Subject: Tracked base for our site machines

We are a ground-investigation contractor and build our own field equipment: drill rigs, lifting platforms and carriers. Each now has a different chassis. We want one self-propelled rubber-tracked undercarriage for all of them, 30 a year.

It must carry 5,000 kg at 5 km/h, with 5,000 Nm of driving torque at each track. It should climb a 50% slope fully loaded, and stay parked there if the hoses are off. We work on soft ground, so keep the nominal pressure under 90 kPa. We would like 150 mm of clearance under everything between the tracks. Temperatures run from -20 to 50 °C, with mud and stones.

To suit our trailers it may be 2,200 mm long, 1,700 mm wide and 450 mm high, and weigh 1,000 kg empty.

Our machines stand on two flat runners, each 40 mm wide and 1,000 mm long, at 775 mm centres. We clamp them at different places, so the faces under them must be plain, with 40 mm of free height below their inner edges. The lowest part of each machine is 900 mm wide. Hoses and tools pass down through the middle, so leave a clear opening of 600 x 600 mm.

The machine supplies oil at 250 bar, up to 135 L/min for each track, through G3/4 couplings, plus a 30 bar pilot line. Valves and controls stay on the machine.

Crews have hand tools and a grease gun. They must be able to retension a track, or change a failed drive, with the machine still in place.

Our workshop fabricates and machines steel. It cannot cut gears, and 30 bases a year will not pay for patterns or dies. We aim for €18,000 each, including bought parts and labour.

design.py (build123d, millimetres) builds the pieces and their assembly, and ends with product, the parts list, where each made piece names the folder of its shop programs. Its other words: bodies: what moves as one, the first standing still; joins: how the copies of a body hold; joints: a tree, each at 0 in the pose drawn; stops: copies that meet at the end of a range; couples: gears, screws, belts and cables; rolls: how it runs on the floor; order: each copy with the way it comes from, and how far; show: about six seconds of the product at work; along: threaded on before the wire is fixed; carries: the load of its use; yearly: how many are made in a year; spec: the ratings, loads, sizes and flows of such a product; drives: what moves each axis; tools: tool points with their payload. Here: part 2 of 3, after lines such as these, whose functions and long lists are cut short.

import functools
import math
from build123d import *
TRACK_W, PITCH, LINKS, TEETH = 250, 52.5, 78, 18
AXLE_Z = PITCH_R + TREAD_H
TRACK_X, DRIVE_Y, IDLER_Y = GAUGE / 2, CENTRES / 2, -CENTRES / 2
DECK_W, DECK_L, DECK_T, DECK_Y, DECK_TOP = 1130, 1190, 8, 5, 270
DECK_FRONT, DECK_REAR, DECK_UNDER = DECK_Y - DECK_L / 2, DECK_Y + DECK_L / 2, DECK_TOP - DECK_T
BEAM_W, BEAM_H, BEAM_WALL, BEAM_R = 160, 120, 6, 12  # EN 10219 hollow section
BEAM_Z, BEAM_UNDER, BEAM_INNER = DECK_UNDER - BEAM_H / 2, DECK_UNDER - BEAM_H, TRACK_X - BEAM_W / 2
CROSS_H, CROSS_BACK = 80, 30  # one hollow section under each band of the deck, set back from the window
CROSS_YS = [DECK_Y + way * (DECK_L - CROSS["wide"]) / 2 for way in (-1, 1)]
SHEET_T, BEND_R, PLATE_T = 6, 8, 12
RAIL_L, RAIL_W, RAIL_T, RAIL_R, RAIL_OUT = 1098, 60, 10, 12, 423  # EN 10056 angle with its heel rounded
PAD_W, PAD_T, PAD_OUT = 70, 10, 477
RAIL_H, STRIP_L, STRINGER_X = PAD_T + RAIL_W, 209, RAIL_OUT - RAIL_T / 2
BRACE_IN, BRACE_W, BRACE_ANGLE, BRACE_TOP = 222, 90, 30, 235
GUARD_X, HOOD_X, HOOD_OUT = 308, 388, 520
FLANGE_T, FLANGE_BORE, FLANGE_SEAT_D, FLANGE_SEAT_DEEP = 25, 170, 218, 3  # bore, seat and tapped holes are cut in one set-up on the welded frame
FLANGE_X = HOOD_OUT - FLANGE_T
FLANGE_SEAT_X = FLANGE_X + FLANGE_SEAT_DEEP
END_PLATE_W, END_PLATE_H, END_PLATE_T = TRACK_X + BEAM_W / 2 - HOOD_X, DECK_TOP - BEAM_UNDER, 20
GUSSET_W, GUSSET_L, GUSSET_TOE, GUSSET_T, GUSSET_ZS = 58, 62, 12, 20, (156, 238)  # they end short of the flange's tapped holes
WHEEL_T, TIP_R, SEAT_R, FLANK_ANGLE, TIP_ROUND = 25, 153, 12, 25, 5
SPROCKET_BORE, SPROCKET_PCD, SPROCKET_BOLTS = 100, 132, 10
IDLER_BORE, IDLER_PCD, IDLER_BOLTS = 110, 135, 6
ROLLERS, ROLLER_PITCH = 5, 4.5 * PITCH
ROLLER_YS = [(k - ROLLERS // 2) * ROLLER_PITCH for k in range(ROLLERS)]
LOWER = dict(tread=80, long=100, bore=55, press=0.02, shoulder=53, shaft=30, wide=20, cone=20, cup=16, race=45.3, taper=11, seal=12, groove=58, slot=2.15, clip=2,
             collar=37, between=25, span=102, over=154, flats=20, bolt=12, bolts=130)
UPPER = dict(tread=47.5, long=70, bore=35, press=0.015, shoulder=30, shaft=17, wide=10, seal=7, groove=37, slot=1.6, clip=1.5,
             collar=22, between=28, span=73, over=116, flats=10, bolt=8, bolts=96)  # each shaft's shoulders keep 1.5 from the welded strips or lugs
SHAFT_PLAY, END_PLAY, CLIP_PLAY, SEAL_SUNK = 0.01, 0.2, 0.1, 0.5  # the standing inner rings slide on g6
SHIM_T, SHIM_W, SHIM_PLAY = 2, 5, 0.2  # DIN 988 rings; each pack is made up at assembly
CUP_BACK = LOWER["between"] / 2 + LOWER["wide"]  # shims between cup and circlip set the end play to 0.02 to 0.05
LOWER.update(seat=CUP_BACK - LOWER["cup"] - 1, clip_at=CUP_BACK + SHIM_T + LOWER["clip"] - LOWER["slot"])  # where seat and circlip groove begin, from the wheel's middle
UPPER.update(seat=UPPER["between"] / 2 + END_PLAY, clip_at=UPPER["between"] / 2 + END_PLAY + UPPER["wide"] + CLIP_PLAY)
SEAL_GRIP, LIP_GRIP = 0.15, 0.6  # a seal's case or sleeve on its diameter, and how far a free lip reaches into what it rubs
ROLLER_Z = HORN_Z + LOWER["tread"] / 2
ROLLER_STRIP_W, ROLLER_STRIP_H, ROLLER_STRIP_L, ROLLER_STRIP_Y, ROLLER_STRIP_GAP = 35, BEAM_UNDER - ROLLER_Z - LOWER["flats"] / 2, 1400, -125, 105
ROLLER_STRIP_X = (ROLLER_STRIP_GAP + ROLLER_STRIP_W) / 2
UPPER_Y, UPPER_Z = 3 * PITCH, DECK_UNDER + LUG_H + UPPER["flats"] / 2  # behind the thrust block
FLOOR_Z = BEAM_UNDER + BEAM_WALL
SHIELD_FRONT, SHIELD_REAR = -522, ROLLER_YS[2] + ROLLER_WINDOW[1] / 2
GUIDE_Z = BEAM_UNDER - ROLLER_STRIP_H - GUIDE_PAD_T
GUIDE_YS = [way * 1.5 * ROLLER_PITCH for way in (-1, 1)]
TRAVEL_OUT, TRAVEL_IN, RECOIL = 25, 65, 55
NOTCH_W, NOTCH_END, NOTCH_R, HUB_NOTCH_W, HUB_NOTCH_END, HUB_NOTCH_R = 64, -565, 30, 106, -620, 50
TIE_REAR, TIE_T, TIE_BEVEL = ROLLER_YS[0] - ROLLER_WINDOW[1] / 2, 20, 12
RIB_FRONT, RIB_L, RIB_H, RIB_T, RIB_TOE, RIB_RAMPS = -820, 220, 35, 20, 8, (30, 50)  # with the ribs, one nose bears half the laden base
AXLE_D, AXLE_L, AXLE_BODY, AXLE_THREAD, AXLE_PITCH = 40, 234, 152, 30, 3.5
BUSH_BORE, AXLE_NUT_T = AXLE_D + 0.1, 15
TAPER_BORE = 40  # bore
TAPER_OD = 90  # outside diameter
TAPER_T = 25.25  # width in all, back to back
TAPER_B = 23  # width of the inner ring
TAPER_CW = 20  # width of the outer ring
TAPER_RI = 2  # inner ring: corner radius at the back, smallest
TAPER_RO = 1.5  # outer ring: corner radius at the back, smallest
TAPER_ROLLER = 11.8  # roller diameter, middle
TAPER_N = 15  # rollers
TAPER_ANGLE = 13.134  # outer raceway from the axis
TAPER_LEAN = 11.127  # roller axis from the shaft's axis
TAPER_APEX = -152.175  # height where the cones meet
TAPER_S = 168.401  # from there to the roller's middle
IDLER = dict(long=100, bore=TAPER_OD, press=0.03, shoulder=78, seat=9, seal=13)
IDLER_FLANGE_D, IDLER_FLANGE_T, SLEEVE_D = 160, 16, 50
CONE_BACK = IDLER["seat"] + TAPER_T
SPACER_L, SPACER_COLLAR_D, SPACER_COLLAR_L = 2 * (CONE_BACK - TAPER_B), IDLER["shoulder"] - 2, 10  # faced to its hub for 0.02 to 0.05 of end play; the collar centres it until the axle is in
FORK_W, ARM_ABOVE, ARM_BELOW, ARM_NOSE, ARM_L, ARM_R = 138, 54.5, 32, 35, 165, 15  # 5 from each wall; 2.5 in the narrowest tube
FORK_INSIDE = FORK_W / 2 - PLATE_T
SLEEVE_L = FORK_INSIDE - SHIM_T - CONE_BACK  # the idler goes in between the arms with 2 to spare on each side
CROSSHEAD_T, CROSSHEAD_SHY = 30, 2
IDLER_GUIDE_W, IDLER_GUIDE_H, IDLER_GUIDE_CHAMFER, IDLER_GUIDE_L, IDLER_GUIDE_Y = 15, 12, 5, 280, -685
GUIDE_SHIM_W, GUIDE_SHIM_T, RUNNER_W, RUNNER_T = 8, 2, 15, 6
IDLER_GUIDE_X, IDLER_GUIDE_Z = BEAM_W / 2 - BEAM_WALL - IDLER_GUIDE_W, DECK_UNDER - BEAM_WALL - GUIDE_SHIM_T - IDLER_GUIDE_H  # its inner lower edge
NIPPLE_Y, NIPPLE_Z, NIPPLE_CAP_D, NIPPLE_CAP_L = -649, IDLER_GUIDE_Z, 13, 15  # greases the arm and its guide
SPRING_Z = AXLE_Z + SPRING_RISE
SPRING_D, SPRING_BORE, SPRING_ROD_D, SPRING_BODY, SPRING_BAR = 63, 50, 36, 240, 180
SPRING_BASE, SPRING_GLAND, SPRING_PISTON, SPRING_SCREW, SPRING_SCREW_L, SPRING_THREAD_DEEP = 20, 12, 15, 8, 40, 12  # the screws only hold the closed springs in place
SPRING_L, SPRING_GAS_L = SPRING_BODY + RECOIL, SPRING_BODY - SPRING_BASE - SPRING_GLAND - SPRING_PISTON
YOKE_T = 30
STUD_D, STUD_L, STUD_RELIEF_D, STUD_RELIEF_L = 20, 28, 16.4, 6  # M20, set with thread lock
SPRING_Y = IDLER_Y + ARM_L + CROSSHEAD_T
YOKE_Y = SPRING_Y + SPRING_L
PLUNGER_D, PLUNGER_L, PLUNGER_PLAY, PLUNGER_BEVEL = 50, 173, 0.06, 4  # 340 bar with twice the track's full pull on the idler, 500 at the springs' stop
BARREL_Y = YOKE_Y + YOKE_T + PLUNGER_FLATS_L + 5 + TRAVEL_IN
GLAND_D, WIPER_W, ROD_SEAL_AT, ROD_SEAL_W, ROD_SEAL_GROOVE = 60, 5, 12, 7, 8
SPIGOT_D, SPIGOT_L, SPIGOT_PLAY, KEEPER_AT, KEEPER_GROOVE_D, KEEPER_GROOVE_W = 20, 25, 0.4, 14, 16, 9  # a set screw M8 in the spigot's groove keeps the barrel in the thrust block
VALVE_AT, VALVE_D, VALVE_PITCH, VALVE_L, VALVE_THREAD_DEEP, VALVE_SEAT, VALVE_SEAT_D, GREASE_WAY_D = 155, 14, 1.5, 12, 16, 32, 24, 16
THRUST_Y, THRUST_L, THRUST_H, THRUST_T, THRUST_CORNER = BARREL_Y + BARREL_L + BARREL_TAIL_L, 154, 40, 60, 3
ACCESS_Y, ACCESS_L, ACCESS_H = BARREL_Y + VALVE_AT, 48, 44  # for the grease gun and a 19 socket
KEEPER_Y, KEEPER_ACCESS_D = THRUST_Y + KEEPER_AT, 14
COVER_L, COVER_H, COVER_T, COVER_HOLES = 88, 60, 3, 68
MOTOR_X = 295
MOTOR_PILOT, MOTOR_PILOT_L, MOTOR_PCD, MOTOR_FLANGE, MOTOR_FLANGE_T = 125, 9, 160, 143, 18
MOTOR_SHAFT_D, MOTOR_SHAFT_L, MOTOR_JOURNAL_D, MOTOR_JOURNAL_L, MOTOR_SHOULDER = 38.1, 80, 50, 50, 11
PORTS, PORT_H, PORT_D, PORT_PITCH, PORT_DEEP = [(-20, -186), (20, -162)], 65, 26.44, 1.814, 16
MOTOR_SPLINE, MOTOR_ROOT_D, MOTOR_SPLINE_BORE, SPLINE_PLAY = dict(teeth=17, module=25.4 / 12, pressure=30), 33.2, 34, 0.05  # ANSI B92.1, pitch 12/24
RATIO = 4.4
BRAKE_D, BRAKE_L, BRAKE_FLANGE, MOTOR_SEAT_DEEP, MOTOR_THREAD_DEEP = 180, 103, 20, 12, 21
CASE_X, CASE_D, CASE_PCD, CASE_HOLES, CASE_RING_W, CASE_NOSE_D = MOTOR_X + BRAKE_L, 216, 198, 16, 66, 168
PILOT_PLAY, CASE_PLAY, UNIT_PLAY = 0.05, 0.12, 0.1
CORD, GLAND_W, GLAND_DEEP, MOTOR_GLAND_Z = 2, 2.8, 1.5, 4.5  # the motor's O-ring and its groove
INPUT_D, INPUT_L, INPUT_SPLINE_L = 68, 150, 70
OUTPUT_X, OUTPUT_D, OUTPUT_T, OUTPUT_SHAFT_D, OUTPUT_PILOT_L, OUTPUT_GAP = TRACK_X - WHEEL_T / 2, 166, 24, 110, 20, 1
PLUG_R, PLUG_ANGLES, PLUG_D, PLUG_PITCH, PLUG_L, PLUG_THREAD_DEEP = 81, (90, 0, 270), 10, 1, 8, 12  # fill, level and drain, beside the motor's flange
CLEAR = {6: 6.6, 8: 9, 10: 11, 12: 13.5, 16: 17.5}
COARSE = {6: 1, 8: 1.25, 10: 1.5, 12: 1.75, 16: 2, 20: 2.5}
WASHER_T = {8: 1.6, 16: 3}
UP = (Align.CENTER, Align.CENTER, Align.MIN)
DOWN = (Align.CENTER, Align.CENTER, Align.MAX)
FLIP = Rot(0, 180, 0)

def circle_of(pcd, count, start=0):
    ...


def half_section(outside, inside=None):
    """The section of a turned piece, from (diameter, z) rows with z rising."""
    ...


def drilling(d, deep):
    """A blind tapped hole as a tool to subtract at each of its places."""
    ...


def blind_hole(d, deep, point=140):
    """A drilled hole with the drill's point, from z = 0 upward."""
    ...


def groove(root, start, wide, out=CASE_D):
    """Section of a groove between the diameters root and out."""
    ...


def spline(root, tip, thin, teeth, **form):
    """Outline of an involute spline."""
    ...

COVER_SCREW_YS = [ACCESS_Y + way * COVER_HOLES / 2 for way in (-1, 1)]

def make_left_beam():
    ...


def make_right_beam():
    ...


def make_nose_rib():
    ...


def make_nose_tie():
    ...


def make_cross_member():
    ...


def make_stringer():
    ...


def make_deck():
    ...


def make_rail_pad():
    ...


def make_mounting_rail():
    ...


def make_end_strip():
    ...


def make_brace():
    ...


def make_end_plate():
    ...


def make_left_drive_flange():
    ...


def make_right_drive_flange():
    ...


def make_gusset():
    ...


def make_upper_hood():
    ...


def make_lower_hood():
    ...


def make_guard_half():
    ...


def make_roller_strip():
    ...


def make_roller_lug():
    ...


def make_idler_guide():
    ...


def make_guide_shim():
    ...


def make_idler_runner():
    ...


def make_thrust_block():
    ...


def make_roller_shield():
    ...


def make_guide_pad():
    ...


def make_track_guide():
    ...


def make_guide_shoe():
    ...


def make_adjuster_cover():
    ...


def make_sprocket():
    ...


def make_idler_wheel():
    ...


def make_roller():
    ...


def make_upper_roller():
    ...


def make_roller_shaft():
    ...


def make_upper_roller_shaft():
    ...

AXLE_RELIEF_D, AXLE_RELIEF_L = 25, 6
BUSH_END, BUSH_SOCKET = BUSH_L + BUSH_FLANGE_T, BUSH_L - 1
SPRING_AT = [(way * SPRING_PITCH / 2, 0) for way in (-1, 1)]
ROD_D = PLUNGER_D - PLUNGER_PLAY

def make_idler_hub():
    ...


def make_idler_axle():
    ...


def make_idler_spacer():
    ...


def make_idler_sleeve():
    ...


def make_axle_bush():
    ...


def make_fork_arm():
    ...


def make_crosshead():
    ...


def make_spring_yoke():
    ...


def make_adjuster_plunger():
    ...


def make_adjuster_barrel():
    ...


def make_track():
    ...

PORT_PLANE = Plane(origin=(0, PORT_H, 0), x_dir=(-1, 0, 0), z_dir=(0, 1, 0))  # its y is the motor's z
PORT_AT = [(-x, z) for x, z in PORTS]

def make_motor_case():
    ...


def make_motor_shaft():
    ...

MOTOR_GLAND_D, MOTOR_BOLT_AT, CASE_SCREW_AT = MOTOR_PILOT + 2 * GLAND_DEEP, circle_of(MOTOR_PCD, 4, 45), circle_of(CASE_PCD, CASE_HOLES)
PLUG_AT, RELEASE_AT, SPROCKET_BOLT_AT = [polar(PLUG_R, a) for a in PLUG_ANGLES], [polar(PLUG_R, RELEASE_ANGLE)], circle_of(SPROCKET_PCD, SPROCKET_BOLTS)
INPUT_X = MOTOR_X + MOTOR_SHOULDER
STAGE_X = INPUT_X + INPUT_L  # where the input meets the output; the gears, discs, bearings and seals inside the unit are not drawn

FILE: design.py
def make_parking_brake():
    back = BRAKE_L - BRAKE_FLANGE
    with BuildPart() as brake:
        revolve(half_section([(BRAKE_D - 2, 0), (BRAKE_D, 1), (BRAKE_D, back), (CASE_D, back), (CASE_D, BRAKE_L - 1), (CASE_D - 2, BRAKE_L)],
                             [(MOTOR_PILOT + 1.5, 0), (MOTOR_PILOT, 1.5), (MOTOR_PILOT, MOTOR_SEAT_DEEP), (INPUT_D + UNIT_PLAY, MOTOR_SEAT_DEEP), (INPUT_D + UNIT_PLAY, BRAKE_L)]), Axis.Z)
        revolve(groove(0, MOTOR_GLAND_Z - GLAND_W / 2, GLAND_W, MOTOR_GLAND_D), Axis.Z, mode=Mode.SUBTRACT)
        with Locations(*CASE_SCREW_AT):
            Hole(CLEAR[10] / 2)
        with Locations(*PLUG_AT, *RELEASE_AT):
            Cylinder(PLUG_D / 2, PLUG_THREAD_DEEP, align=UP, mode=Mode.SUBTRACT)  # M10 x 1
            add(blind_hole(PLUG_D - PLUG_PITCH, back / 2), mode=Mode.SUBTRACT)
        with Locations(Plane.XY.reverse()), Locations(*MOTOR_BOLT_AT):
            add(drilling(12, MOTOR_THREAD_DEEP), mode=Mode.SUBTRACT)
    return brake.part


def make_gearbox_case():
    seat, stage, end, pilot = FLANGE_SEAT_X - CASE_X, STAGE_X - CASE_X + UNIT_PLAY, OUTPUT_X - OUTPUT_T - OUTPUT_GAP - CASE_X, FLANGE_BORE - CASE_PLAY
    with BuildPart() as case:
        revolve(half_section([(CASE_D - 2, 0), (CASE_D, 1), (CASE_D, seat - 2), (CASE_D - 4, seat), (pilot, seat), (pilot, HOOD_OUT - CASE_X), (CASE_NOSE_D, HOOD_OUT - CASE_X + 3), (CASE_NOSE_D, end - 1), (CASE_NOSE_D - 2, end)],
                             [(INPUT_D + UNIT_PLAY, 0), (INPUT_D + UNIT_PLAY, stage), (OUTPUT_SHAFT_D + UNIT_PLAY, stage), (OUTPUT_SHAFT_D + UNIT_PLAY, end)]), Axis.Z)
        revolve(groove(CASE_D - 2, CASE_RING_W, 1), Axis.Z, mode=Mode.SUBTRACT)  # seam of the ring gear
        with Locations(*CASE_SCREW_AT):
            Hole(CLEAR[10] / 2)
    return case.part


def make_gearbox_input():
    room = spline(MOTOR_SPLINE_BORE / 2, MOTOR_SHAFT_D / 2 + 0.4, -SPLINE_PLAY, **MOTOR_SPLINE)
    with BuildPart() as sleeve:
        Cylinder(INPUT_D / 2, INPUT_L, align=UP)
        extrude(room, amount=INPUT_SPLINE_L, dir=(0, 0, 1), mode=Mode.SUBTRACT)
    return sleeve.part


def make_gearbox_output():
    start, pilot = STAGE_X + 2 * UNIT_PLAY - OUTPUT_X, SPROCKET_BORE - PILOT_PLAY
    with BuildPart() as output:
        revolve(half_section([(OUTPUT_SHAFT_D, start), (OUTPUT_SHAFT_D, -OUTPUT_T), (OUTPUT_D, -OUTPUT_T), (OUTPUT_D, -1), (OUTPUT_D - 2, 0), (pilot, 0), (pilot, OUTPUT_PILOT_L - 1), (pilot - 2, OUTPUT_PILOT_L)]), Axis.Z)
        with Locations(*SPROCKET_BOLT_AT):
            Hole(16 / 2)  # M16
    return output.part


def hexagon(af, start, high):
    """A nut's or head's hexagon with turned corners."""
    corner = af / math.cos(math.pi / 6)
    drop = (corner - af) / 2 * math.tan(math.pi / 6)
    with BuildPart(mode=Mode.PRIVATE) as head:
        with BuildSketch(Plane.XY.offset(start)):
            RegularPolygon(af / 2, 6, major_radius=False)
        extrude(amount=high)
        revolve(half_section([(af - 0.2, start), (corner + 0.2, start + drop), (corner + 0.2, start + high - drop), (af - 0.2, start + high)]), Axis.Z, mode=Mode.INTERSECT)
    return head.part


def make_port_fitting():
    with BuildPart() as fitting:
        revolve(half_section([(PORT_D - 2, -PORT_DEEP), (PORT_D, 1 - PORT_DEEP), (PORT_D, 0), (32, 0), (32, 3), (27, 3), (27, 33), (24, 36)]), Axis.Z)
        add(hexagon(32, 3, 9))
        add(hexagon(32, 17, 13))  # blanking cap
        Cylinder(8, 2 * PORT_DEEP + 20, mode=Mode.SUBTRACT)
    return fitting.part


def make_brake_fitting():
    with BuildPart() as fitting:
        revolve(half_section([(PLUG_D - 2, -PLUG_L), (PLUG_D, 1 - PLUG_L), (PLUG_D, 0), (13.9, 0), (13.9, 1.5), (12, 1.5), (12, 21), (10, 23)]), Axis.Z)
        add(hexagon(14, 1.5, 5))
        add(hexagon(14, 10, 10))  # blanking cap
        Cylinder(2, 4 * PLUG_L, mode=Mode.SUBTRACT)
    return fitting.part


# ---------------------------------------------------------------- bought: standard parts
def ring(bore, outside, high):
    with BuildPart() as part:
        Cylinder(outside / 2, high, align=UP)
        Hole(bore / 2)
    return part.part


def hex_bolt(d, long):
    af, high = {6: (10, 4), 8: (13, 5.3), 10: (16, 6.4), 12: (18, 7.5), 16: (24, 10)}[d]
    with BuildPart() as bolt:
        revolve(half_section([(d - 1.2, -long), (d, 0.6 - long), (d, 0)]), Axis.Z)
        add(hexagon(af, 0, high))
    return bolt.part


def cap_screw(d, long):
    head, key = {8: (13, 6), 10: (16, 8)}[d]
    with BuildPart() as screw:
        revolve(half_section([(d - 1.2, -long), (d, 0.6 - long), (d, 0), (head, 0), (head, 0.9 * d), (head - 0.18 * d, d)]), Axis.Z)
        with BuildSketch(Plane.XY.offset(d)):
            RegularPolygon(key / 2, 6, major_radius=False)
        extrude(amount=-0.55 * d, mode=Mode.SUBTRACT)
    return screw.part


def hex_nut(d, af, high):
    with BuildPart() as nut:
        add(hexagon(af, 0, high))
        Hole(d / 2)
    return nut.part


def make_recoil_spring():
    """A nitrogen spring's closed body; its seals, scraper and filling valve are not drawn"""
    gland = SPRING_BODY - SPRING_GLAND
    with BuildPart() as body:
        revolve(half_section([(SPRING_D - 2, 0), (SPRING_D, 1), (SPRING_D, SPRING_BODY - 1), (SPRING_D - 2, SPRING_BODY)],
                             [(0, 0), (0, SPRING_BASE), (SPRING_BORE, SPRING_BASE), (SPRING_BORE, gland), (SPRING_ROD_D + UNIT_PLAY, gland), (SPRING_ROD_D + UNIT_PLAY, SPRING_BODY)]), Axis.Z)
        with Locations(Plane.XY.reverse()):
            add(drilling(SPRING_SCREW, SPRING_THREAD_DEEP), mode=Mode.SUBTRACT)
    return body.part


def make_spring_rod():
    gland, piston = SPRING_BODY - SPRING_GLAND, SPRING_BORE - UNIT_PLAY
    with BuildPart() as rod:
        revolve(half_section([(piston, gland - SPRING_PISTON), (piston, gland), (SPRING_ROD_D, gland), (SPRING_ROD_D, SPRING_L - 1), (SPRING_ROD_D - 2, SPRING_L)]), Axis.Z)
        with Locations((0, 0, SPRING_L)):
            add(drilling(SPRING_SCREW, SPRING_THREAD_DEEP), mode=Mode.SUBTRACT)
    return rod.part


def make_rod_seal():
    """A U-cup; its heel lies on z = 0, its lips open toward the grease."""
    r, w = PLUNGER_D / 2, (GLAND_D - PLUNGER_D) / 2
    lip = [(0.3, 1), (0.05, 1), (-LIP_GRIP / w, 0.82), (0.05, 0.4), (0.02, 0.06), (0.07, 0)]
    with BuildPart() as seal:
        with BuildSketch(Plane.XZ):
            Polygon(*[(r + a * w, b * ROD_SEAL_W) for a, b in [(0.5, 0.55), *lip, *[(1 - a, b) for a, b in lip[::-1]]]], align=None)
        revolve(axis=Axis.Z)
    return seal.part


def make_rod_wiper():
    with BuildPart() as wiper:
        revolve(half_section([(PLUNGER_D + 1, -2), (PLUNGER_D + 4, 0), (GLAND_D + SEAL_GRIP, 0), (GLAND_D + SEAL_GRIP, WIPER_W)], [(ROD_D - LIP_GRIP, -2), (ROD_D, -1), (PLUNGER_D + 2, 1.5), (PLUNGER_D + 2, WIPER_W)]), Axis.Z)
    return wiper.part


def make_keeper_screw():
    long = (THRUST_H - KEEPER_GROOVE_D) / 2
    with BuildPart() as screw:
        revolve(half_section([(6.8, -long), (8, 0.6 - long), (8, 0)]), Axis.Z)
        with BuildSketch():
            RegularPolygon(2, 6, major_radius=False)
        extrude(amount=-5, mode=Mode.SUBTRACT)
    return screw.part


def make_oil_plug():
    with BuildPart() as plug:
        revolve(half_section([(PLUG_D - 2, -PLUG_L), (PLUG_D, 1 - PLUG_L), (PLUG_D, -1), (PLUG_D - 2, 0)]), Axis.Z)
        with BuildSketch():
            RegularPolygon(2.5, 6, major_radius=False)
        extrude(amount=-4, mode=Mode.SUBTRACT)
    return plug.part


def make_grease_nipple():
    with BuildPart(mode=Mode.PRIVATE) as nipple:
        revolve(half_section([(8.8, -5.5), (10, -4.9), (10, 0), (6, 0), (6, 3), (4.9, 4.4), (4.9, 5.8), (6.5, 6.8), (6.5, 7.9), (3.2, 10.5)]), Axis.Z)
        with BuildSketch():
            RegularPolygon(5.5, 6, major_radius=False, rotation=30)
        extrude(amount=3)
        with Locations((0, 0, 10.5)):
            Cylinder(1, 1, mode=Mode.SUBTRACT)
        with Locations((0, 0, 9.6)):
            Sphere(0.9)
        with Locations((0, 0, 3)):
            Cylinder(1.25, 8.5, align=DOWN, mode=Mode.SUBTRACT)
    return nipple.part


def make_nipple_cap():
    """It grips the nipple's head."""
    with BuildPart() as cap:
        Cylinder(NIPPLE_CAP_D / 2, NIPPLE_CAP_L, align=UP)
        fillet(cap.edges().sort_by(Axis.Z)[-1], NIPPLE_CAP_D / 2 - 1)
        Cylinder(6.3 / 2, 8.5, align=UP, mode=Mode.SUBTRACT)
    return cap.part


def make_adjuster_valve():
    with BuildPart() as valve:
        revolve(half_section([(VALVE_D - 2, -VALVE_L), (VALVE_D, 1 - VALVE_L), (VALVE_D, 0), (20, 0), (20, 2), (12, 2), (12, 26)]), Axis.Z)
        add(hexagon(19, 2, 20))
        Cylinder(2, 2 * VALVE_L, mode=Mode.SUBTRACT)
        with Locations((0, 0, 26)):
            add(make_grease_nipple())
    return valve.part


def o_ring(bore):
    with BuildPart() as part:
        Torus((bore + CORD) / 2, CORD / 2)
    return part.part


def race_d(size):
    return size["shaft"] + 0.32 * (size["bore"] - size["shaft"])


def inner_ring(size):
    return ring(size["shaft"], race_d(size), size["wide"])


def outer_ring(size):
    """With its rolling elements as one."""
    land, wide = size["bore"] - 0.3 * (size["bore"] - size["shaft"]), size["wide"]
    with BuildPart() as part:
        revolve(half_section([(size["bore"], 0), (size["bore"], wide)], [(land, 0), (land, 0.3), (race_d(size) + 0.1, 0.3), (race_d(size) + 0.1, wide - 0.3), (land, wide - 0.3), (land, wide)]), Axis.Z)
    return part.part


def make_taper_outer_ring():
    slope = math.tan(math.radians(TAPER_ANGLE))
    with BuildPart() as ring:
        Cylinder(TAPER_OD / 2, TAPER_CW, align=(Align.CENTER, Align.CENTER, Align.MIN))
        fillet(ring.edges().filter_by(GeomType.CIRCLE).sort_by(Axis.Z)[0], TAPER_RO)
        Cone(0.04 - TAPER_APEX * slope, 0.04 + (TAPER_CW - TAPER_APEX) * slope, TAPER_CW, align=(Align.CENTER, Align.CENTER, Align.MIN), mode=Mode.SUBTRACT)
    return ring.part


def make_taper_inner_ring():
    half = math.radians(TAPER_ANGLE - TAPER_LEAN)  # the roller's own taper
    slope = math.tan(math.radians(TAPER_LEAN) - half)
    long = 0.68 * TAPER_B
    low, high = TAPER_T - 0.87 * TAPER_B, TAPER_T - 0.19 * TAPER_B  # the raceway lies between two ribs
    r_low, r_high = (low - TAPER_APEX) * slope + 0.05, (high - TAPER_APEX) * slope + 0.05
    cage = (TAPER_BORE + TAPER_OD) / 4 + 0.2 * TAPER_ROLLER
    flare = 0.41 * TAPER_B * math.tan(math.radians(TAPER_LEAN))
    with BuildPart() as ring:
        with Locations((0, 0, (low + high) / 2)):
            Cone(cage - flare, cage + flare, 0.82 * TAPER_B)
            Cone(cage - flare - 0.12 * TAPER_ROLLER, cage + flare - 0.12 * TAPER_ROLLER, 0.82 * TAPER_B, mode=Mode.SUBTRACT)
        with Locations(*[Rot(0, 0, 360 * k / TAPER_N) * Pos(0, 0, TAPER_APEX) * Rot(0, TAPER_LEAN, 0) * Pos(0, 0, TAPER_S) for k in range(TAPER_N)]):
            Cone((TAPER_S - long / 2) * math.tan(half), (TAPER_S + long / 2) * math.tan(half), long)
        with BuildSketch(Plane.XZ):
            Polygon((TAPER_BORE / 2, TAPER_T - TAPER_B), (r_low + 0.12 * TAPER_ROLLER, TAPER_T - TAPER_B), (r_low + 0.12 * TAPER_ROLLER, low), (r_low, low), (r_high, high),
                    (r_high + 0.35 * TAPER_ROLLER, high), (r_high + 0.35 * TAPER_ROLLER, TAPER_T), (TAPER_BORE / 2, TAPER_T), align=None)
        revolve(axis=Axis.Z)
        fillet(ring.edges().filter_by(GeomType.CIRCLE).group_by(Axis.Z)[-1].sort_by(SortBy.RADIUS)[0], TAPER_RI)
    return ring.part


def raceway(size, z):
    """A taper roller bearing's outer raceway, z from the cup's back."""
    return size["race"] + 2 * z * math.tan(math.radians(size["taper"]))


def taper_cup(size):
    """Its back lies on z = 0."""
    bore, wide = size["bore"], size["cup"]
    with BuildPart() as cup:
        revolve(half_section([(bore - 2, 0), (bore, 1), (bore, wide)], [(raceway(size, 0), 0), (raceway(size, wide), wide)]), Axis.Z)
    return cup.part


def taper_cone(size):
    """With its rollers and cage as one, placed as in the cup"""
    d, back, front = size["shaft"], size["wide"], size["wide"] - size["cone"]
    small, large = (d + share * (size["bore"] - d) for share in (0.3, 0.5))
    rollers = [(raceway(size, z) - UNIT_PLAY, z) for z in (front + 1.5, size["cup"])]
    with BuildPart() as cone:
        revolve(half_section([(small, front), (small, front + 1.5), *rollers, (large, back - 1.5), (large, back)], [(d, front), (d, back - 1), (d + 2, back)]), Axis.Z)
    return cone.part


def shim_ring(bore):
    return ring(bore + SHIM_PLAY, bore + 2 * SHIM_W - SHIM_PLAY, SHIM_T)


def shaft_seal(d, outside, w):
    """DIN 3760 AS; the air side lies on z = 0."""
    r, h = d / 2, (outside - d) / 2
    case = [(0.93, 0), (1, 0.1), (1, 0.9), (0.93, 1), (0.76, 1), (0.72, 0.95), (0.72, 0.28)]
    lips = [(0.3, 0.28), (0.25, 0.42), (0.3, 0.56), (0.36, 0.88), (0.23, 0.95), (0, 0.72), (0.2, 0.28), (0.2, 0.18), (0, 0.1), (0, 0.04), (0.22, 0)]
    with BuildPart() as seal:
        with BuildSketch(Plane.XZ):
            Polygon(*[(r + a * h, b * w) for a, b in case], *[(r + a * w, b * w) for a, b in lips], align=None)
        revolve(axis=Axis.Z)
    return seal.part


def cassette_seal(d, outside, w):
    """The case with its lips, which turns with the wheel; the air side lies on z = 0."""
    lip = d + 4 - 2 * LIP_GRIP
    with BuildPart() as case:
        revolve(half_section([(outside - 1, 0), (outside + SEAL_GRIP, 0.5), (outside + SEAL_GRIP, w - 0.5), (outside - 1, w)],
                             [(outside - 4, 0), (outside - 4, 3), (d + 8, 3), (lip, 4), (d + 8, 5.5), (lip, 7), (d + 8, 8.5), (lip, w - 2), (d + 8, w)]), Axis.Z)
    return case.part


def cassette_sleeve(d, outside, w):
    """Its hard running sleeve, which grips the shaft and shields the lips from grit."""
    with BuildPart() as sleeve:
        revolve(half_section([(outside - 5, 0), (outside - 5, 2), (d + 4, 2), (d + 4, w)], [(d - SEAL_GRIP, 0), (d - SEAL_GRIP, w - 0.5), (d + 1, w)]), Axis.Z)
    return sleeve.part


def circlip(size):
    """DIN 472, sprung into its groove."""
    outer = size["groove"] / 2
    band, lug, gap = 0.17 * outer, 0.22 * outer, 0.25 * outer
    with BuildPart() as clip:
        with BuildSketch():
            Circle(outer)
            with Locations((0, -0.2 * band)):
                Circle(outer - 0.8 * band, mode=Mode.SUBTRACT)
            with Locations((0, -outer)):
                Rectangle(2.4 * gap, 2 * lug)
            Circle(outer, mode=Mode.INTERSECT)
            Rectangle(gap, 2 * outer, align=(Align.CENTER, Align.MAX), mode=Mode.SUBTRACT)
            with Locations((0, 0.65 * lug - outer)), GridLocations(1.7 * gap, 1, 2, 1):
                Circle(0.17 * lug, mode=Mode.SUBTRACT)
        extrude(amount=size["clip"])
    return clip.part


# ---------------------------------------------------------------- places
SIDES = (1, -1)  # left, right
ENDS = (1, -1)


def across(side, x, y, z):
    """So far out on that side, with z pointing outward and y up."""
    return Plane(origin=(side * x, y, z), x_dir=(0, side, 0), z_dir=(side, 0, 0)).location


def upright(x, y, z, thick=0):
    """A plate whose middle plane stands at x, with its own x rearward and y up."""
    return Plane(origin=(x - thick / 2, y, z), x_dir=(0, 1, 0), z_dir=(1, 0, 0)).location


def lengthwise(x, y, z):
    """With z pointing rearward and y up."""
    return Plane(origin=(x, y, z), x_dir=(-1, 0, 0), z_dir=(0, 1, 0)).location


def handed(side, thick):
    """Turns a flat piece over for the right side."""
    return Location() if side > 0 else Pos(0, 0, thick) * FLIP


def drive(x):
    """On both drive axes, so far out."""
    return [across(side, x, DRIVE_Y, AXLE_Z) for side in SIDES]


def gearbox(x):
    """The same, with the right one turned over, so that both brakes' ports face forward."""
    return [place * Rot(0, 0, 90 - 90 * side) for side, place in zip(SIDES, drive(x))]


def spread(places, points, turn=Location()):
    return [place * Pos(*point) * turn for place in places for point in points]


def pair(places, z, turn=Location()):
    """At both ends of each axle, z from its middle, pointing outward."""
    return [place * end * Pos(0, 0, z) * turn for place in places for end in (Location(), FLIP)]


ROLLER_AT = [across(side, TRACK_X, y, ROLLER_Z) for side in SIDES for y in ROLLER_YS]
UPPER_AT = [across(side, TRACK_X, UPPER_Y, UPPER_Z) for side in SIDES]
NIPPLE_AT = pair([across(side, TRACK_X, NIPPLE_Y, NIPPLE_Z) for side in SIDES], BEAM_W / 2)
IDLER_AT = [across(side, TRACK_X, IDLER_Y, AXLE_Z) for side in SIDES]
BARREL_AT = [lengthwise(side * TRACK_X, BARREL_Y, SPRING_Z) * Rot(0, 0, 90 + 90 * side) for side in SIDES]  # the valve points outward


def tensioner(y):
    return [lengthwise(side * TRACK_X, y, SPRING_Z) for side in SIDES]


def bolted(places, size, way, washer=0):
    """On the flats at both ends of each roller shaft, from above (1) or from below (-1)."""
    return [place * Pos(0, way * (size["flats"] / 2 + washer), end * size["bolts"] / 2) * Rot(-90 * way, 0, 0) for place in places for end in ENDS]


def seal_places(places, size):
    return pair(places, size["long"] / 2 - SEAL_SUNK, FLIP)


def at(places, piece):
    return [place * piece for place in places]


if __name__ == "__main__":
    assembly = Compound(children=[
        Location((TRACK_X, 0, BEAM_Z)) * make_left_beam(),  # Left beam-1
        Location((-TRACK_X, 0, BEAM_Z)) * make_right_beam(),  # Right beam-1
        *at([Pos(0, y, DECK_UNDER - CROSS_H / 2) for y in CROSS_YS], make_cross_member()),  # Cross member
        *at([Pos(s * STRINGER_X, DECK_Y, DECK_UNDER - CROSS_H / 2) * Rot(0, 0, 90) for s in SIDES], make_stringer()),  # Stringer
        Location((0, DECK_Y, DECK_UNDER)) * make_deck(),  # Deck-1
        *at([Pos(s * (PAD_OUT - PAD_W / 2), DECK_Y, DECK_TOP) for s in SIDES], make_rail_pad()),  # Rail pad
        *at([Plane((s * RAIL_OUT, DECK_Y, DECK_TOP + RAIL_H), (-s, 0, 0), (0, -s, 0)).location for s in SIDES], make_mounting_rail()),  # Mounting rail
        *at([lengthwise(s * RAIL_OUT, DECK_Y + e * (RAIL_L + SHEET_T) / 2 - SHEET_T / 2, DECK_TOP) * handed(-s, SHEET_T) for s in SIDES for e in ENDS], make_end_strip()),  # End strip
        *at([Pos(s * BRACE_IN, DECK_FRONT, BRACE_TOP - PLATE_T) * handed(s, PLATE_T) for s in SIDES], make_brace()),  # Brace
        *at([lengthwise(s * (HOOD_X + END_PLATE_W / 2), DECK_REAR, DECK_TOP - END_PLATE_H / 2) for s in SIDES], make_end_plate()),  # End plate
        upright(FLANGE_X, DRIVE_Y, AXLE_Z) * make_left_drive_flange(),  # Left drive flange-1
        upright(-HOOD_OUT, DRIVE_Y, AXLE_Z) * make_right_drive_flange(),  # Right drive flange-1
        *at([Pos(s * HOOD_OUT, DECK_REAR + END_PLATE_T, z) * handed(s, GUSSET_T) for s in SIDES for z in GUSSET_ZS], make_gusset()),  # Gusset
        *at([upright(s * (HOOD_X + HOOD_OUT) / 2, DRIVE_Y, AXLE_Z) for s in SIDES], make_upper_hood()),  # Upper hood
        *at([upright(s * (HOOD_X + HOOD_OUT) / 2, DRIVE_Y, AXLE_Z) * Rot(180, 0, 0) for s in SIDES], make_lower_hood()),  # Lower hood
        *at([upright(s * (GUARD_X + HOOD_X) / 2, DRIVE_Y, AXLE_Z) * Rot(turn, 0, 0) for s in SIDES for turn in (0, 180)], make_guard_half()),  # Guard half
        *at([Pos(s * TRACK_X + e * ROLLER_STRIP_X, ROLLER_STRIP_Y, BEAM_UNDER - ROLLER_STRIP_H / 2) * handed(e, 0) for s in SIDES for e in ENDS], make_roller_strip()),  # Roller strip
        *at([Pos(s * TRACK_X, TIE_REAR, BEAM_UNDER) * FLIP for s in SIDES], make_nose_tie()),  # Nose tie
        *at([Pos(s * TRACK_X + e * UPPER["bolts"] / 2, UPPER_Y, DECK_UNDER) for s in SIDES for e in ENDS], make_roller_lug()),  # Roller lug
        *at([upright(s * TRACK_X + e * LOWER["bolts"] / 2, RIB_FRONT, DECK_UNDER, RIB_T) for s in SIDES for e in ENDS], make_nose_rib()),  # Nose rib
        *at([Pos(s * TRACK_X + e * (IDLER_GUIDE_X + IDLER_GUIDE_W / 2), IDLER_GUIDE_Y, IDLER_GUIDE_Z + IDLER_GUIDE_H / 2) * Rot(0, 0, 90 - 90 * e) for s in SIDES for e in ENDS], make_idler_guide()),  # Idler guide
        *at([Pos(s * TRACK_X + e * (IDLER_GUIDE_X + GUIDE_SHIM_W / 2), IDLER_GUIDE_Y, IDLER_GUIDE_Z + IDLER_GUIDE_H) for s in SIDES for e in ENDS], make_guide_shim()),  # Guide shim
        *at([Pos(s * TRACK_X + e * (HUB_NOTCH_W + RUNNER_W) / 2, IDLER_GUIDE_Y, FLOOR_Z + RUNNER_T / 2) for s in SIDES for e in ENDS], make_idler_runner()),  # Idler runner
        *at([lengthwise(s * TRACK_X, (SHIELD_FRONT + SHIELD_REAR) / 2, FLOOR_Z) for s in SIDES], make_roller_shield()),  # Roller shield
        *at(tensioner(THRUST_Y), make_thrust_block()),  # Thrust block
        *at([Pos(s * TRACK_X, y, GUIDE_Z) for s in SIDES for y in GUIDE_YS], make_guide_pad()),  # Guide pad
        *at([upright(s * TRACK_X, y, GUIDE_Z, WHEEL_T) for s in SIDES for y in GUIDE_YS], make_track_guide()),  # Track guide
        *at([upright(s * TRACK_X + e * WHEEL_T, y, GUIDE_Z, WHEEL_T) for s in SIDES for y in GUIDE_YS for e in ENDS], make_guide_shoe()),  # Guide shoe
        *at([Pos(s * TRACK_X + e * LOWER["bolts"] / 2, y, GUIDE_Z) * FLIP for s in SIDES for y in GUIDE_YS for e in ENDS], hex_bolt(12, 35)),  # Guide bolt, thread lock
        *at([across(s, TRACK_X + BEAM_W / 2, ACCESS_Y, SPRING_Z) for s in SIDES], make_adjuster_cover()),  # Adjuster cover

        *at([across(s, TRACK_X + BEAM_W / 2 + COVER_T, y, SPRING_Z) for s in SIDES for y in COVER_SCREW_YS], hex_bolt(6, 10)),  # Cover bolt, thread lock
        *at(NIPPLE_AT, make_grease_nipple()),  # Grease nipple
        *at(spread(NIPPLE_AT, [(0, 0, 3)]), make_nipple_cap()),  # Nipple cap
        *at([Pos(s * TRACK_X, 0, AXLE_Z) for s in SIDES], make_track()),  # Track

        *at(ROLLER_AT, make_roller()),  # Roller
        *at(ROLLER_AT, make_roller_shaft()),  # Roller shaft
        *at(pair(ROLLER_AT, CUP_BACK, FLIP), taper_cone(LOWER)),  # Roller bearing inner ring
        *at(pair(ROLLER_AT, CUP_BACK, FLIP), taper_cup(LOWER)),  # Roller bearing outer ring
        *at(pair(ROLLER_AT, CUP_BACK), shim_ring(LOWER["bore"] - 2 * SHIM_W)),  # Roller shim
        *at(pair(ROLLER_AT, CUP_BACK + SHIM_T), circlip(LOWER)),  # Roller circlip
        *at(seal_places(ROLLER_AT, LOWER), cassette_seal(LOWER["shaft"], LOWER["bore"], LOWER["seal"])),  # Roller seal
        *at(seal_places(ROLLER_AT, LOWER), cassette_sleeve(LOWER["shaft"], LOWER["bore"], LOWER["seal"])),  # Roller seal sleeve
        *at(bolted(ROLLER_AT, LOWER, -1), hex_bolt(12, 35)),  # Roller bolt, thread lock
        *at(UPPER_AT, make_upper_roller()),  # Upper roller
        *at(UPPER_AT, make_upper_roller_shaft()),  # Upper roller shaft
        *at(pair(UPPER_AT, UPPER["seat"]), inner_ring(UPPER)),  # Upper bearing inner ring
        *at(pair(UPPER_AT, UPPER["seat"]), outer_ring(UPPER)),  # Upper bearing outer ring
        *at(pair(UPPER_AT, UPPER["clip_at"]), circlip(UPPER)),  # Upper circlip
        *at(seal_places(UPPER_AT, UPPER), shaft_seal(UPPER["shaft"], UPPER["bore"], UPPER["seal"])),  # Upper seal
        *at(bolted(UPPER_AT, UPPER, 1), ring(8.4, 16, WASHER_T[8])),  # Upper washer
        *at(bolted(UPPER_AT, UPPER, 1, WASHER_T[8]), hex_bolt(8, 20)),  # Upper bolt, thread lock

        *at(spread(IDLER_AT, [(0, 0, -WHEEL_T / 2)]), make_idler_wheel()),  # Idler wheel
        *at(IDLER_AT, make_idler_hub()),  # Idler hub
        *at(spread(spread(IDLER_AT, [(0, 0, -WHEEL_T / 2)]), circle_of(IDLER_PCD, IDLER_BOLTS), FLIP), hex_bolt(12, 40)),  # Idler bolt, thread lock
        *at(pair(IDLER_AT, IDLER["seat"]), make_taper_inner_ring()),  # Idler bearing inner ring
        *at(pair(IDLER_AT, IDLER["seat"]), make_taper_outer_ring()),  # Idler bearing outer ring
        *at(seal_places(IDLER_AT, IDLER), cassette_seal(SLEEVE_D, IDLER["bore"], IDLER["seal"])),  # Idler seal
        *at(seal_places(IDLER_AT, IDLER), cassette_sleeve(SLEEVE_D, IDLER["bore"], IDLER["seal"])),  # Idler seal sleeve
        *at(spread(IDLER_AT, [(0, 0, -SPACER_L / 2)]), make_idler_spacer()),  # Idler spacer
        *at(pair(IDLER_AT, CONE_BACK), make_idler_sleeve()),  # Idler sleeve
        *at(IDLER_AT, make_idler_axle()),  # Idler axle
        *at(pair(IDLER_AT, CONE_BACK + SLEEVE_L), shim_ring(AXLE_D)),  # Axle shim
        *at(pair(IDLER_AT, FORK_INSIDE), make_axle_bush()),  # Axle bush
        *at(pair(IDLER_AT, FORK_INSIDE + BUSH_END), hex_nut(AXLE_THREAD, 46, AXLE_NUT_T)),  # Axle nut, thread lock
        *at([upright(s * TRACK_X + e * (FORK_W - PLATE_T) / 2, IDLER_Y, AXLE_Z, PLATE_T) for s in SIDES for e in ENDS], make_fork_arm()),  # Fork arm
        *at(tensioner(IDLER_Y + ARM_L), make_crosshead()),  # Crosshead
        *at(spread(tensioner(SPRING_Y), SPRING_AT), make_recoil_spring()),  # Recoil spring
        *at(spread(tensioner(SPRING_Y), SPRING_AT), make_spring_rod()),  # Spring rod
        *at(spread(tensioner(SPRING_Y - CROSSHEAD_T), SPRING_AT, FLIP) + spread(tensioner(YOKE_Y + YOKE_T), SPRING_AT), cap_screw(SPRING_SCREW, SPRING_SCREW_L)),  # Spring bolt, thread lock
        *at(tensioner(YOKE_Y), make_spring_yoke()),  # Spring yoke
        *at(tensioner(YOKE_Y + YOKE_T), make_adjuster_plunger()),  # Adjuster plunger
        *at(BARREL_AT, make_adjuster_barrel()),  # Adjuster barrel
        *at(BARREL_AT, make_rod_wiper()),  # Plunger wiper
        *at(spread(BARREL_AT, [(0, 0, ROD_SEAL_AT)]), make_rod_seal()),  # Plunger seal
        *at(spread(BARREL_AT, [(VALVE_SEAT, 0, VALVE_AT)], Rot(0, 90, 0)), make_adjuster_valve()),  # Adjuster valve
        *at([Pos(s * TRACK_X, KEEPER_Y, SPRING_Z + THRUST_H / 2) for s in SIDES], make_keeper_screw()),  # Keeper screw, thread lock

        *at(drive(MOTOR_X), make_motor_case()),  # Hydraulic motor
        *at(drive(MOTOR_X), make_motor_shaft()),  # Motor shaft
        *at(spread([place * PORT_PLANE.location for place in drive(MOTOR_X)], PORT_AT), make_port_fitting()),  # Port fitting
        *at(drive(MOTOR_X + MOTOR_GLAND_Z), o_ring(MOTOR_GLAND_D - 2 * CORD)),  # Motor O-ring
        *at(spread(drive(MOTOR_X - MOTOR_FLANGE_T), MOTOR_BOLT_AT, FLIP), hex_bolt(12, 35)),  # Motor bolt, thread lock
        *at(gearbox(MOTOR_X), make_parking_brake()),  # Parking brake
        *at(gearbox(CASE_X), make_gearbox_case()),  # Gearbox case
        *at(drive(INPUT_X), make_gearbox_input()),  # Gearbox input
        *at(drive(OUTPUT_X), make_gearbox_output()),  # Gearbox output
        *at(spread(gearbox(MOTOR_X), PLUG_AT, FLIP), make_oil_plug()),  # Oil plug
        *at(spread(gearbox(MOTOR_X), RELEASE_AT, FLIP * Rot(0, 0, 30)), make_brake_fitting()),  # Brake fitting
        *at(spread(drive(CASE_X - BRAKE_FLANGE), CASE_SCREW_AT, FLIP), cap_screw(10, 140)),  # Mount screw, thread lock
        *at(drive(OUTPUT_X), make_sprocket()),  # Sprocket
        *at(spread(drive(OUTPUT_X + WHEEL_T), SPROCKET_BOLT_AT), ring(17, 30, WASHER_T[16])),  # Sprocket washer
        *at(spread(drive(OUTPUT_X + WHEEL_T + WASHER_T[16]), SPROCKET_BOLT_AT), hex_bolt(16, 50)),  # Sprocket bolt, thread lock
    ])


# ---------------------------------------------------------------- product
# The 42CrMo4 is bought quenched and tempered; bolts and screws are of class 8.8, on gearbox and sprocket 10.9.
RED, S355, S235, C45, CRMO, CASE_STEEL, WEAR = "#e0221f paint", "structural steel S355", "mild steel S235", "steel C45", "alloy steel 42CrMo4", "case-hardening steel 16MnCr5", "wear steel 450 HB"
BLACK, GREY, BRIGHT, ZINC = "black paint", "#8d9aa6 paint", "ground steel", "zinc steel"
BEAMS, FLANGES, SIDE_NAMES = ("Left beam-1", "Right beam-1"), ("Left drive flange-1", "Right drive flange-1"), ("left", "right")
PAYLOAD_KG, TORQUE = 5000, 5000


def made(name, material, finish, **more):
    return {name: {"folder": name.lower().replace(" ", "_"), "material": material, "finish": finish, **more}}


def bought(name, sold_as, finish=None, material=None, grams=None, **more):
    given = {"bought": sold_as, "finish": finish, "material": material, "grams": grams, **more}
    return {name: {key: value for key, value in given.items() if value}}


def thread(d, pitch, start, end, male=False):
    start, end = ([0, 0, p] if isinstance(p, (int, float)) else list(p) for p in (start, end))
    return {"male": male, "d": d, "pitch": pitch, "from": start, "to": end}


def bearing(name, sold_as, inner, outer):
    return {**bought(f"{name} inner ring", sold_as, BRIGHT, "bearing steel 100Cr6", inner), **bought(f"{name} outer ring", sold_as, BRIGHT, "bearing steel 100Cr6", outer)}


def cassette(name, sold_as, case, sleeve):
    return {**bought(name, sold_as, "black rubber", "rubber NBR", case), **bought(f"{name} sleeve", sold_as, "bright steel", "stainless steel 304", sleeve)}


def of(name, k, each=1):
    """The copies of a piece that belong to the k-th set."""
    return [f"{name}-{k * each + n + 1}" for n in range(each)]


def one(name, k):
    return f"{name}-{k + 1}"


def put(copies, way=None, travel=None, **more):
    copies = [copies] if isinstance(copies, str) else copies
    return {"put": copies, **({"from": list(way), "travel": travel} if way else {}), **more}


def group(name, steps):
    return {"group": name, "steps": steps}


ABOVE, BELOW, FRONT, REAR = (0, 0, 1), (0, 0, -1), (0, -1, 0), (0, 1, 0)
bodies, joins, joints, stops, couples, drives = {"frame": []}, [], [], [], [], []
weld_steps, order, last_steps = [put(list(BEAMS))], [], []


def joint(name, on, copies, point, axis=(1, 0, 0), kind="hinge", **more):
    bodies[name] = copies
    joints.append({"name": name, "type": kind, "on": on, "moves": name, "at": list(point), "axis": list(axis), **more})


RETAINERS = {"Roller": ["shim", "circlip"], "Upper": ["circlip"], "Idler": []}  # what lies between each bearing and its seal


def hub_parts(name, k):
    return [copy for part in ("bearing outer ring", *RETAINERS[name], "seal") for copy in of(f"{name} {part}", k, 2)]


def fit_bearings(name, k, hub, side, lands=None):
    """Bearings, shims, circlips and seals go into a wheel from both ends; lands: what the cassette seals' sleeves grip."""
    steps = []
    for n, way, land in zip((2 * k, 2 * k + 1), ((side, 0, 0), (-side, 0, 0)), lands or (None, None)):
        inner, outer, clip, seal, sleeve = (one(f"{name} {part}", n) for part in ("bearing inner ring", "bearing outer ring", "circlip", "seal", "seal sleeve"))
        joins.extend([[outer, hub, "press"], [seal, hub, "press"]] + [[clip, hub, "snap"]] * ("circlip" in RETAINERS[name]) + [[sleeve, land, "press"]] * bool(land))
        steps += [put([inner, outer], way, 70), *[put(one(f"{name} {part}", n), way, 50) for part in RETAINERS[name]], put([seal] + [sleeve] * bool(land), way, 45)]
    return steps


def fit_roller(name, parts, k, side, way, cassettes=False, washers=False):
    wheel, shaft = one(name, k), one(f"{name} shaft", k)
    order.extend([group(wheel.lower(), [put(wheel), put(shaft, (side, 0, 0), 130), *fit_bearings(parts, k, wheel, side, [shaft] * 2 * cassettes)]), put(f"@{wheel.lower()}", way, 100)])
    order.extend([put(of(f"{parts} washer", k, 2), way, 20)] * washers + [put(of(f"{parts} bolt, thread lock", k, 2), way, 40)])
    return [wheel] + hub_parts(parts, k)


# MAG-welded frame, with fillets of 5. A gauge fork sets each pair of guides and runners; a jig bolted into their holes sets the roller strips and lugs, whose welds stop short of the threads.
# Shields are stitched through the roller windows. Cross members and then stringers are welded all round before the deck goes on.
# Each nose tie is welded all round, with its bevels filled. The braces are welded to the beams from above only, clear of the bushes' flanges.
# The end plates go on before the deck, which covers their upper seam: the groove between plate and cross member takes the drive's pull, and is filled and ground flush.
# Each guide is welded to the roof along its inner edge only, clear of the fork's arm and the grease hole. Inside each hood the fillet's toe is ground back to the rim of the gearbox's seat.
for k, (side, beam) in enumerate(zip(SIDES, BEAMS)):
    guides, shims, runners, ribs, strips, lugs = (of(name, k, 2) for name in ("Idler guide", "Guide shim", "Idler runner", "Nose rib", "Roller strip", "Roller lug"))
    shield, block, tie = one("Roller shield", k), one("Thrust block", k), one("Nose tie", k)
    joins += [[piece, beam, "weld"] for piece in (shield, *shims, *guides, *runners, *ribs, block, *strips, tie, *lugs)] + [[tie, strip, "weld"] for strip in strips]
    weld_steps += [put(shield, FRONT, 940), put(runners, FRONT, 320), put(shims, FRONT, 320), put(guides, FRONT, 320), put(block, (side, 0, 0), 170), put(strips, BELOW, 40), put(tie, BELOW, 40),
                   put(lugs + ribs, ABOVE, 40)]
members = of("Cross member", 0, 2)
joins += [[member, piece, "weld"] for member in members for piece in (*BEAMS, "Deck-1")]
joins += [[stringer, piece, "weld"] for stringer in of("Stringer", 0, 2) for piece in (*members, "Deck-1")]
weld_steps += [put(members, ABOVE, 100), put(of("Stringer", 0, 2), ABOVE, 100), put(of("End plate", 0, 2), REAR, 30), put(of("Brace", 0, 2), ABOVE, 60), put("Deck-1", ABOVE, 40)]
for k, (side, beam, flange) in enumerate(zip(SIDES, BEAMS, FLANGES)):
    plate, upper, lower, pad, rail, brace = (one(name, k) for name in ("End plate", "Upper hood", "Lower hood", "Rail pad", "Mounting rail", "Brace"))
    guards = of("Guard half", k, 2)
    seams = [("Deck-1", beam), (brace, beam), (brace, members[0]), (plate, beam), (plate, members[1]), (flange, plate), (upper, flange), (lower, flange), (upper, plate), (lower, plate), (upper, lower),
             (guards[0], upper), (guards[1], lower), tuple(guards), (pad, "Deck-1"), (rail, pad),
             *[(gusset, piece) for gusset in of("Gusset", k, 2) for piece in (flange, plate)], *[(strip, piece) for strip in of("End strip", k, 2) for piece in ("Deck-1", rail)]]
    joins += [[a, b, "weld"] for a, b in seams]
    weld_steps += [put(flange, REAR, 30), put(of("Gusset", k, 2), (side, 0, 0), 200), put(upper, ABOVE, 130), put(lower, BELOW, 130), put(guards[0], ABOVE, 130), put(guards[1], BELOW, 130),
                   put(pad, ABOVE, 20), put(rail, ABOVE, 20), put(of("End strip", k, 2), ABOVE, 80)]

for k, (side, name, beam) in enumerate(zip(SIDES, SIDE_NAMES, BEAMS)):
    x, outward, inward = side * TRACK_X, (side, 0, 0), (-side, 0, 0)
    track, sprocket, idler = one("Track", k), one("Sprocket", k), one("Idler wheel", k)

    # tensioner: grease pushes the plunger and its yoke, the springs push the fork
    barrel, plunger, seal, wiper, valve, yoke, crosshead, hub = (one(n, k) for n in ("Adjuster barrel", "Adjuster plunger", "Plunger seal", "Plunger wiper", "Adjuster valve", "Spring yoke", "Crosshead", "Idler hub"))
    arms, bushes, sleeves, cases, rods = (of(n, k, 2) for n in ("Fork arm", "Axle bush", "Idler sleeve", "Recoil spring", "Spring rod"))
    case_bolts, rod_bolts = (of("Spring bolt, thread lock", k + n, 2) for n in (0, 2))
    joint(f"{name} tension", "frame", [yoke, plunger, *rods, *rod_bolts], (x, BARREL_Y, SPRING_Z), FRONT, "slide", range=[-TRAVEL_IN, TRAVEL_OUT],
          holds_by="load")  # grease is pumped in past the valve's check ball, which traps it; a turn of the valve lets it out
    on_axle = [copy for n in ("Axle shim", "Idler bearing inner ring", "Idler seal sleeve", "Axle nut, thread lock") for copy in of(n, k, 2)]
    joint(f"{name} recoil", f"{name} tension", [crosshead, *arms, *cases, *case_bolts, *bushes, *sleeves, one("Idler axle", k), one("Idler spacer", k), *on_axle],
          (x, SPRING_Y, SPRING_Z), REAR, "slide", range=[0, RECOIL], holds_by="load")  # the gas in the springs holds it out against the track
    joint(f"{name} idler", f"{name} recoil", [idler, hub, *of("Idler bolt, thread lock", k, IDLER_BOLTS), *hub_parts("Idler", k)], (x, IDLER_Y, AXLE_Z))
    stops += [{"joint": f"{name} tension", "at": end, "between": [bushes[0], beam]} for end in (-TRAVEL_IN, TRAVEL_OUT)]
    stops += [{"joint": f"{name} recoil", "at": 0, "between": [cases[0], rods[0]]}, {"joint": f"{name} recoil", "at": RECOIL, "between": [cases[0], yoke]}]
    joins += [[arm, crosshead, "weld"] for arm in arms] + [[seal, barrel, "snap"], [wiper, barrel, "press"]]
    order += [group(f"{name} tensioner", [
                  put(crosshead), put(arms, FRONT, 20), *[put([case, rod], REAR, 20) for case, rod in zip(cases, rods)], put(case_bolts, FRONT, 50),
                  put(yoke, REAR, 20), put(rod_bolts, REAR, 50), put(plunger, REAR, 35),
                  group(f"{name} barrel", [put(barrel), put(seal, FRONT, 25), put(wiper, FRONT, 15)]),  # the U-cup is folded to a kidney and opens in its groove
                  put(f"@{name} barrel", REAR, 90)]),
              put(f"@{name} tensioner", FRONT, 940), put(of("Keeper screw, thread lock", k), ABOVE, 50), put(valve, outward, 70),
              group(f"{name} idler", [put(hub), put(idler, inward, 70), put(of("Idler bolt, thread lock", k, IDLER_BOLTS), inward, 45), put(of("Idler spacer", k), outward, 70),
                                      *fit_bearings("Idler", k, hub, side, sleeves), put(sleeves[0], outward, 35), put(sleeves[1], inward, 35)]), put(f"@{name} idler", FRONT, 260),
              put(of("Idler axle", k), outward, 220)]
    for n, way in ((2 * k, outward), (2 * k + 1, inward)):
        nipple, cap = one("Grease nipple", n), one("Nipple cap", n)
        joins.append([cap, nipple, "press"])
        order += [put(one("Axle shim", n), way, 70), put(one("Axle bush", n), way, 70), put(one("Axle nut, thread lock", n), way, 40), put(nipple, way, 15), put(cap, way, 15)]

    # rollers
    for n, y in enumerate(ROLLER_YS):
        joint(f"{name} roller {n + 1}", "frame", fit_roller("Roller", "Roller", k * ROLLERS + n, side, BELOW, cassettes=True), (x, y, ROLLER_Z))
        couples.append({"follows": f"{name} roller {n + 1}", "drive": f"{name} drive", "between": [one("Roller", k * ROLLERS + n), sprocket], "belt": track})
    joint(f"{name} upper roller", "frame", fit_roller("Upper roller", "Upper", k, side, ABOVE, washers=True), (x, UPPER_Y, UPPER_Z))
    couples.append({"follows": f"{name} upper roller", "drive": f"{name} drive", "between": [one("Upper roller", k), sprocket], "belt": track})
    for n in (2 * k, 2 * k + 1):
        pad, keel, shoes = one("Guide pad", n), one("Track guide", n), of("Guide shoe", n, 2)
        joins += [[piece, pad, "weld"] for piece in (keel, *shoes)]
        order += [group(keel.lower(), [put(pad), put(keel, BELOW, 20), put(shoes, BELOW, 40)]), put(f"@{keel.lower()}", BELOW, 60), put(of("Guide bolt, thread lock", n, 2), BELOW, 40)]

    # drive: motor, brake, gearbox, sprocket
    motor, shaft, brake, case, gear_in, gear_out = (one(n, k) for n in ("Hydraulic motor", "Motor shaft", "Parking brake", "Gearbox case", "Gearbox input", "Gearbox output"))
    sprocket_washers, sprocket_bolts = of("Sprocket washer", k, SPROCKET_BOLTS), of("Sprocket bolt, thread lock", k, SPROCKET_BOLTS)
    joint(f"{name} drive", "frame", [gear_out, sprocket, *sprocket_washers, *sprocket_bolts], (x, DRIVE_Y, AXLE_Z))
    joint(f"{name} motor", "frame", [shaft, gear_in], (side * MOTOR_X, DRIVE_Y, AXLE_Z))
    couples.append({"follows": f"{name} motor", "drive": f"{name} drive", "ratio": RATIO, "between": [gear_in, gear_out], "unit": True})
    couples.append({"follows": f"{name} idler", "drive": f"{name} drive", "between": [idler, sprocket], "belt": track})
    drives.append({"joint": f"{name} drive", "by": [motor, shaft], "rated": TORQUE, "peak": 5500, "speed": 529, "brake": True})  # 1200 N m x 4.4 x 0.96; 5 km/h is 388 rpm at the motor
    order += [group(f"{name} gearbox", [put([case, brake, gear_in, gear_out]), put(of("Oil plug", k, 3), inward, 15), put(of("Motor O-ring", k), inward, 15)]),
              put(f"@{name} gearbox", inward, 360), put(of("Mount screw, thread lock", k, CASE_HOLES), inward, 230), put(of("Brake fitting", k), inward, 15),
              put(sprocket, outward, 100), put(sprocket_washers, outward, 20), put(sprocket_bolts, outward, 55)]
    last_steps += [group(f"{name} motor", [put([motor, shaft]), put(of("Port fitting", k, 2), ABOVE, 25)]), put(f"@{name} motor", inward, 90),
                   *[put(of("Motor bolt, thread lock", 2 * k + n, 2), path=[[-side * 35.5, 0, 0], [0, 0, rise]]) for n, rise in enumerate((90, -90))],
                   put(track, in_place="wound"),  # the endless track is levered over the sprocket and the slackened idler, then tensioned
                   put(of("Adjuster cover", k), outward, 60), put(of("Cover bolt, thread lock", k, 2), outward, 60)]

MOTOR = "orbital hydraulic motor with disc valve, high-pressure OMT size, 330 cm3, 250 bar, 1200 N m, 390 rpm at 135 L/min"
GEARBOX = "planetary track gearbox 4.4:1, 5000 N m lasting, flange output on taper rollers behind a metal face seal, with spring-applied multi-disc parking brake 1000 N m, released at 25 bar"
SPRING = f"nitrogen gas spring for track tensioners, body {SPRING_D}, piston {SPRING_BORE}, {SPRING_BAR} bar, 35 kN, stroke 60, length {SPRING_L}, with dirt scraper and bleed valve, -30 to 80 C"
product = {
    "name": "Rubber-tracked undercarriage robot base, 5 t",
    "yearly": 30,
    "pieces": {
        **made("Left beam", S355, RED), **made("Right beam", S355, RED), **made("Cross member", S355, RED), **made("Stringer", S355, RED), **made("Deck", S355, RED),
        **made("Mounting rail", S355, "bright steel"),  # painted with the frame; only its top and heel are masked and stay bare
        **made("Rail pad", S355, RED), **made("End strip", S355, RED), **made("Brace", S355, RED),
        **made("End plate", S355, RED), **made("Left drive flange", S355, RED), **made("Right drive flange", S355, RED), **made("Gusset", S355, RED),
        **made("Upper hood", S355, RED), **made("Lower hood", S355, RED), **made("Guard half", S355, RED),
        **made("Roller strip", S355, RED), **made("Roller lug", S355, RED), **made("Nose rib", S355, RED),
        **made("Idler guide", S355, RED), **made("Guide shim", S235, RED), **made("Idler runner", S355, RED), **made("Roller shield", S235, RED), **made("Thrust block", S355, RED),
        **made("Guide pad", S355, BLACK), **made("Track guide", WEAR, BLACK), **made("Guide shoe", WEAR, BLACK), **made("Adjuster cover", S235, RED),
        **made("Roller", C45, BLACK), **made("Roller shaft", CRMO, ZINC), **made("Upper roller", C45, BLACK), **made("Upper roller shaft", C45, ZINC),
        **made("Sprocket", WEAR, BLACK), **made("Idler wheel", WEAR, BLACK), **made("Idler hub", C45, BLACK), **made("Idler spacer", C45, BRIGHT), **made("Idler sleeve", C45, BRIGHT),
        **made("Idler axle", CRMO, ZINC, threads=[thread(AXLE_THREAD, AXLE_PITCH, e * (AXLE_BODY / 2 + AXLE_RELIEF_L), e * AXLE_L / 2, True) for e in ENDS]),
        **made("Axle bush", C45, ZINC), **made("Fork arm", S355, ZINC), **made("Crosshead", S355, ZINC),
        **made("Spring yoke", S355, ZINC, threads=[thread(STUD_D, COARSE[STUD_D], 0, YOKE_T)]),
        **made("Adjuster plunger", C45, "chrome", threads=[thread(STUD_D, COARSE[STUD_D], -STUD_RELIEF_L, -STUD_L, True)]),
        **made("Adjuster barrel", CRMO, BLACK), **made("Nose tie", S355, RED),

        **bought("Track", "rubber track 250 x 52.5 x 78, forged cores and endless steel cords", "#2c4256 rubber", "rubber NR", LINKS * 1290),
        **bought("Hydraulic motor", MOTOR, BLACK, "cast iron", 22400, threads=[thread(PORT_D, PORT_PITCH, (x, PORT_H, z), (x, PORT_H - PORT_DEEP - 2, z)) for x, z in PORTS]),
        **bought("Motor shaft", MOTOR, BRIGHT, CASE_STEEL, 1600),
        **bought("Port fitting", "straight hydraulic stud coupling G3/4, 20S, with ED seal and blanking cap", ZINC, ZINC, 220, threads=[thread(PORT_D, PORT_PITCH, 0, -PORT_DEEP, True)]),
        **bought("Gearbox case", GEARBOX, GREY, "ductile iron", 24000),
        **bought("Parking brake", GEARBOX, GREY, "ductile iron", 15000, threads=[*[thread(12, COARSE[12], (u, v, 0), (u, v, MOTOR_THREAD_DEEP)) for u, v in MOTOR_BOLT_AT],
                                                                              *[thread(PLUG_D, PLUG_PITCH, (u, v, 0), (u, v, PLUG_THREAD_DEEP)) for u, v in PLUG_AT + RELEASE_AT]]),
        **bought("Gearbox input", GEARBOX, BRIGHT, CASE_STEEL, 3000),
        **bought("Gearbox output", GEARBOX, GREY, CRMO, 13000, threads=[thread(16, COARSE[16], (u, v, 0), (u, v, -OUTPUT_T)) for u, v in SPROCKET_BOLT_AT]),
        **bought("Brake fitting", "straight hydraulic stud coupling M10x1, 6L, with ED seal and blanking cap", ZINC, ZINC, 25, threads=[thread(PLUG_D, PLUG_PITCH, 0, -PLUG_L, True)]),
        **bought("Recoil spring", SPRING, BLACK, CRMO, 2600, threads=[thread(SPRING_SCREW, COARSE[SPRING_SCREW], 0, SPRING_THREAD_DEEP)]),
        **bought("Spring rod", SPRING, "chrome", CRMO, 760, threads=[thread(SPRING_SCREW, COARSE[SPRING_SCREW], SPRING_L, SPRING_L - SPRING_THREAD_DEEP)]),
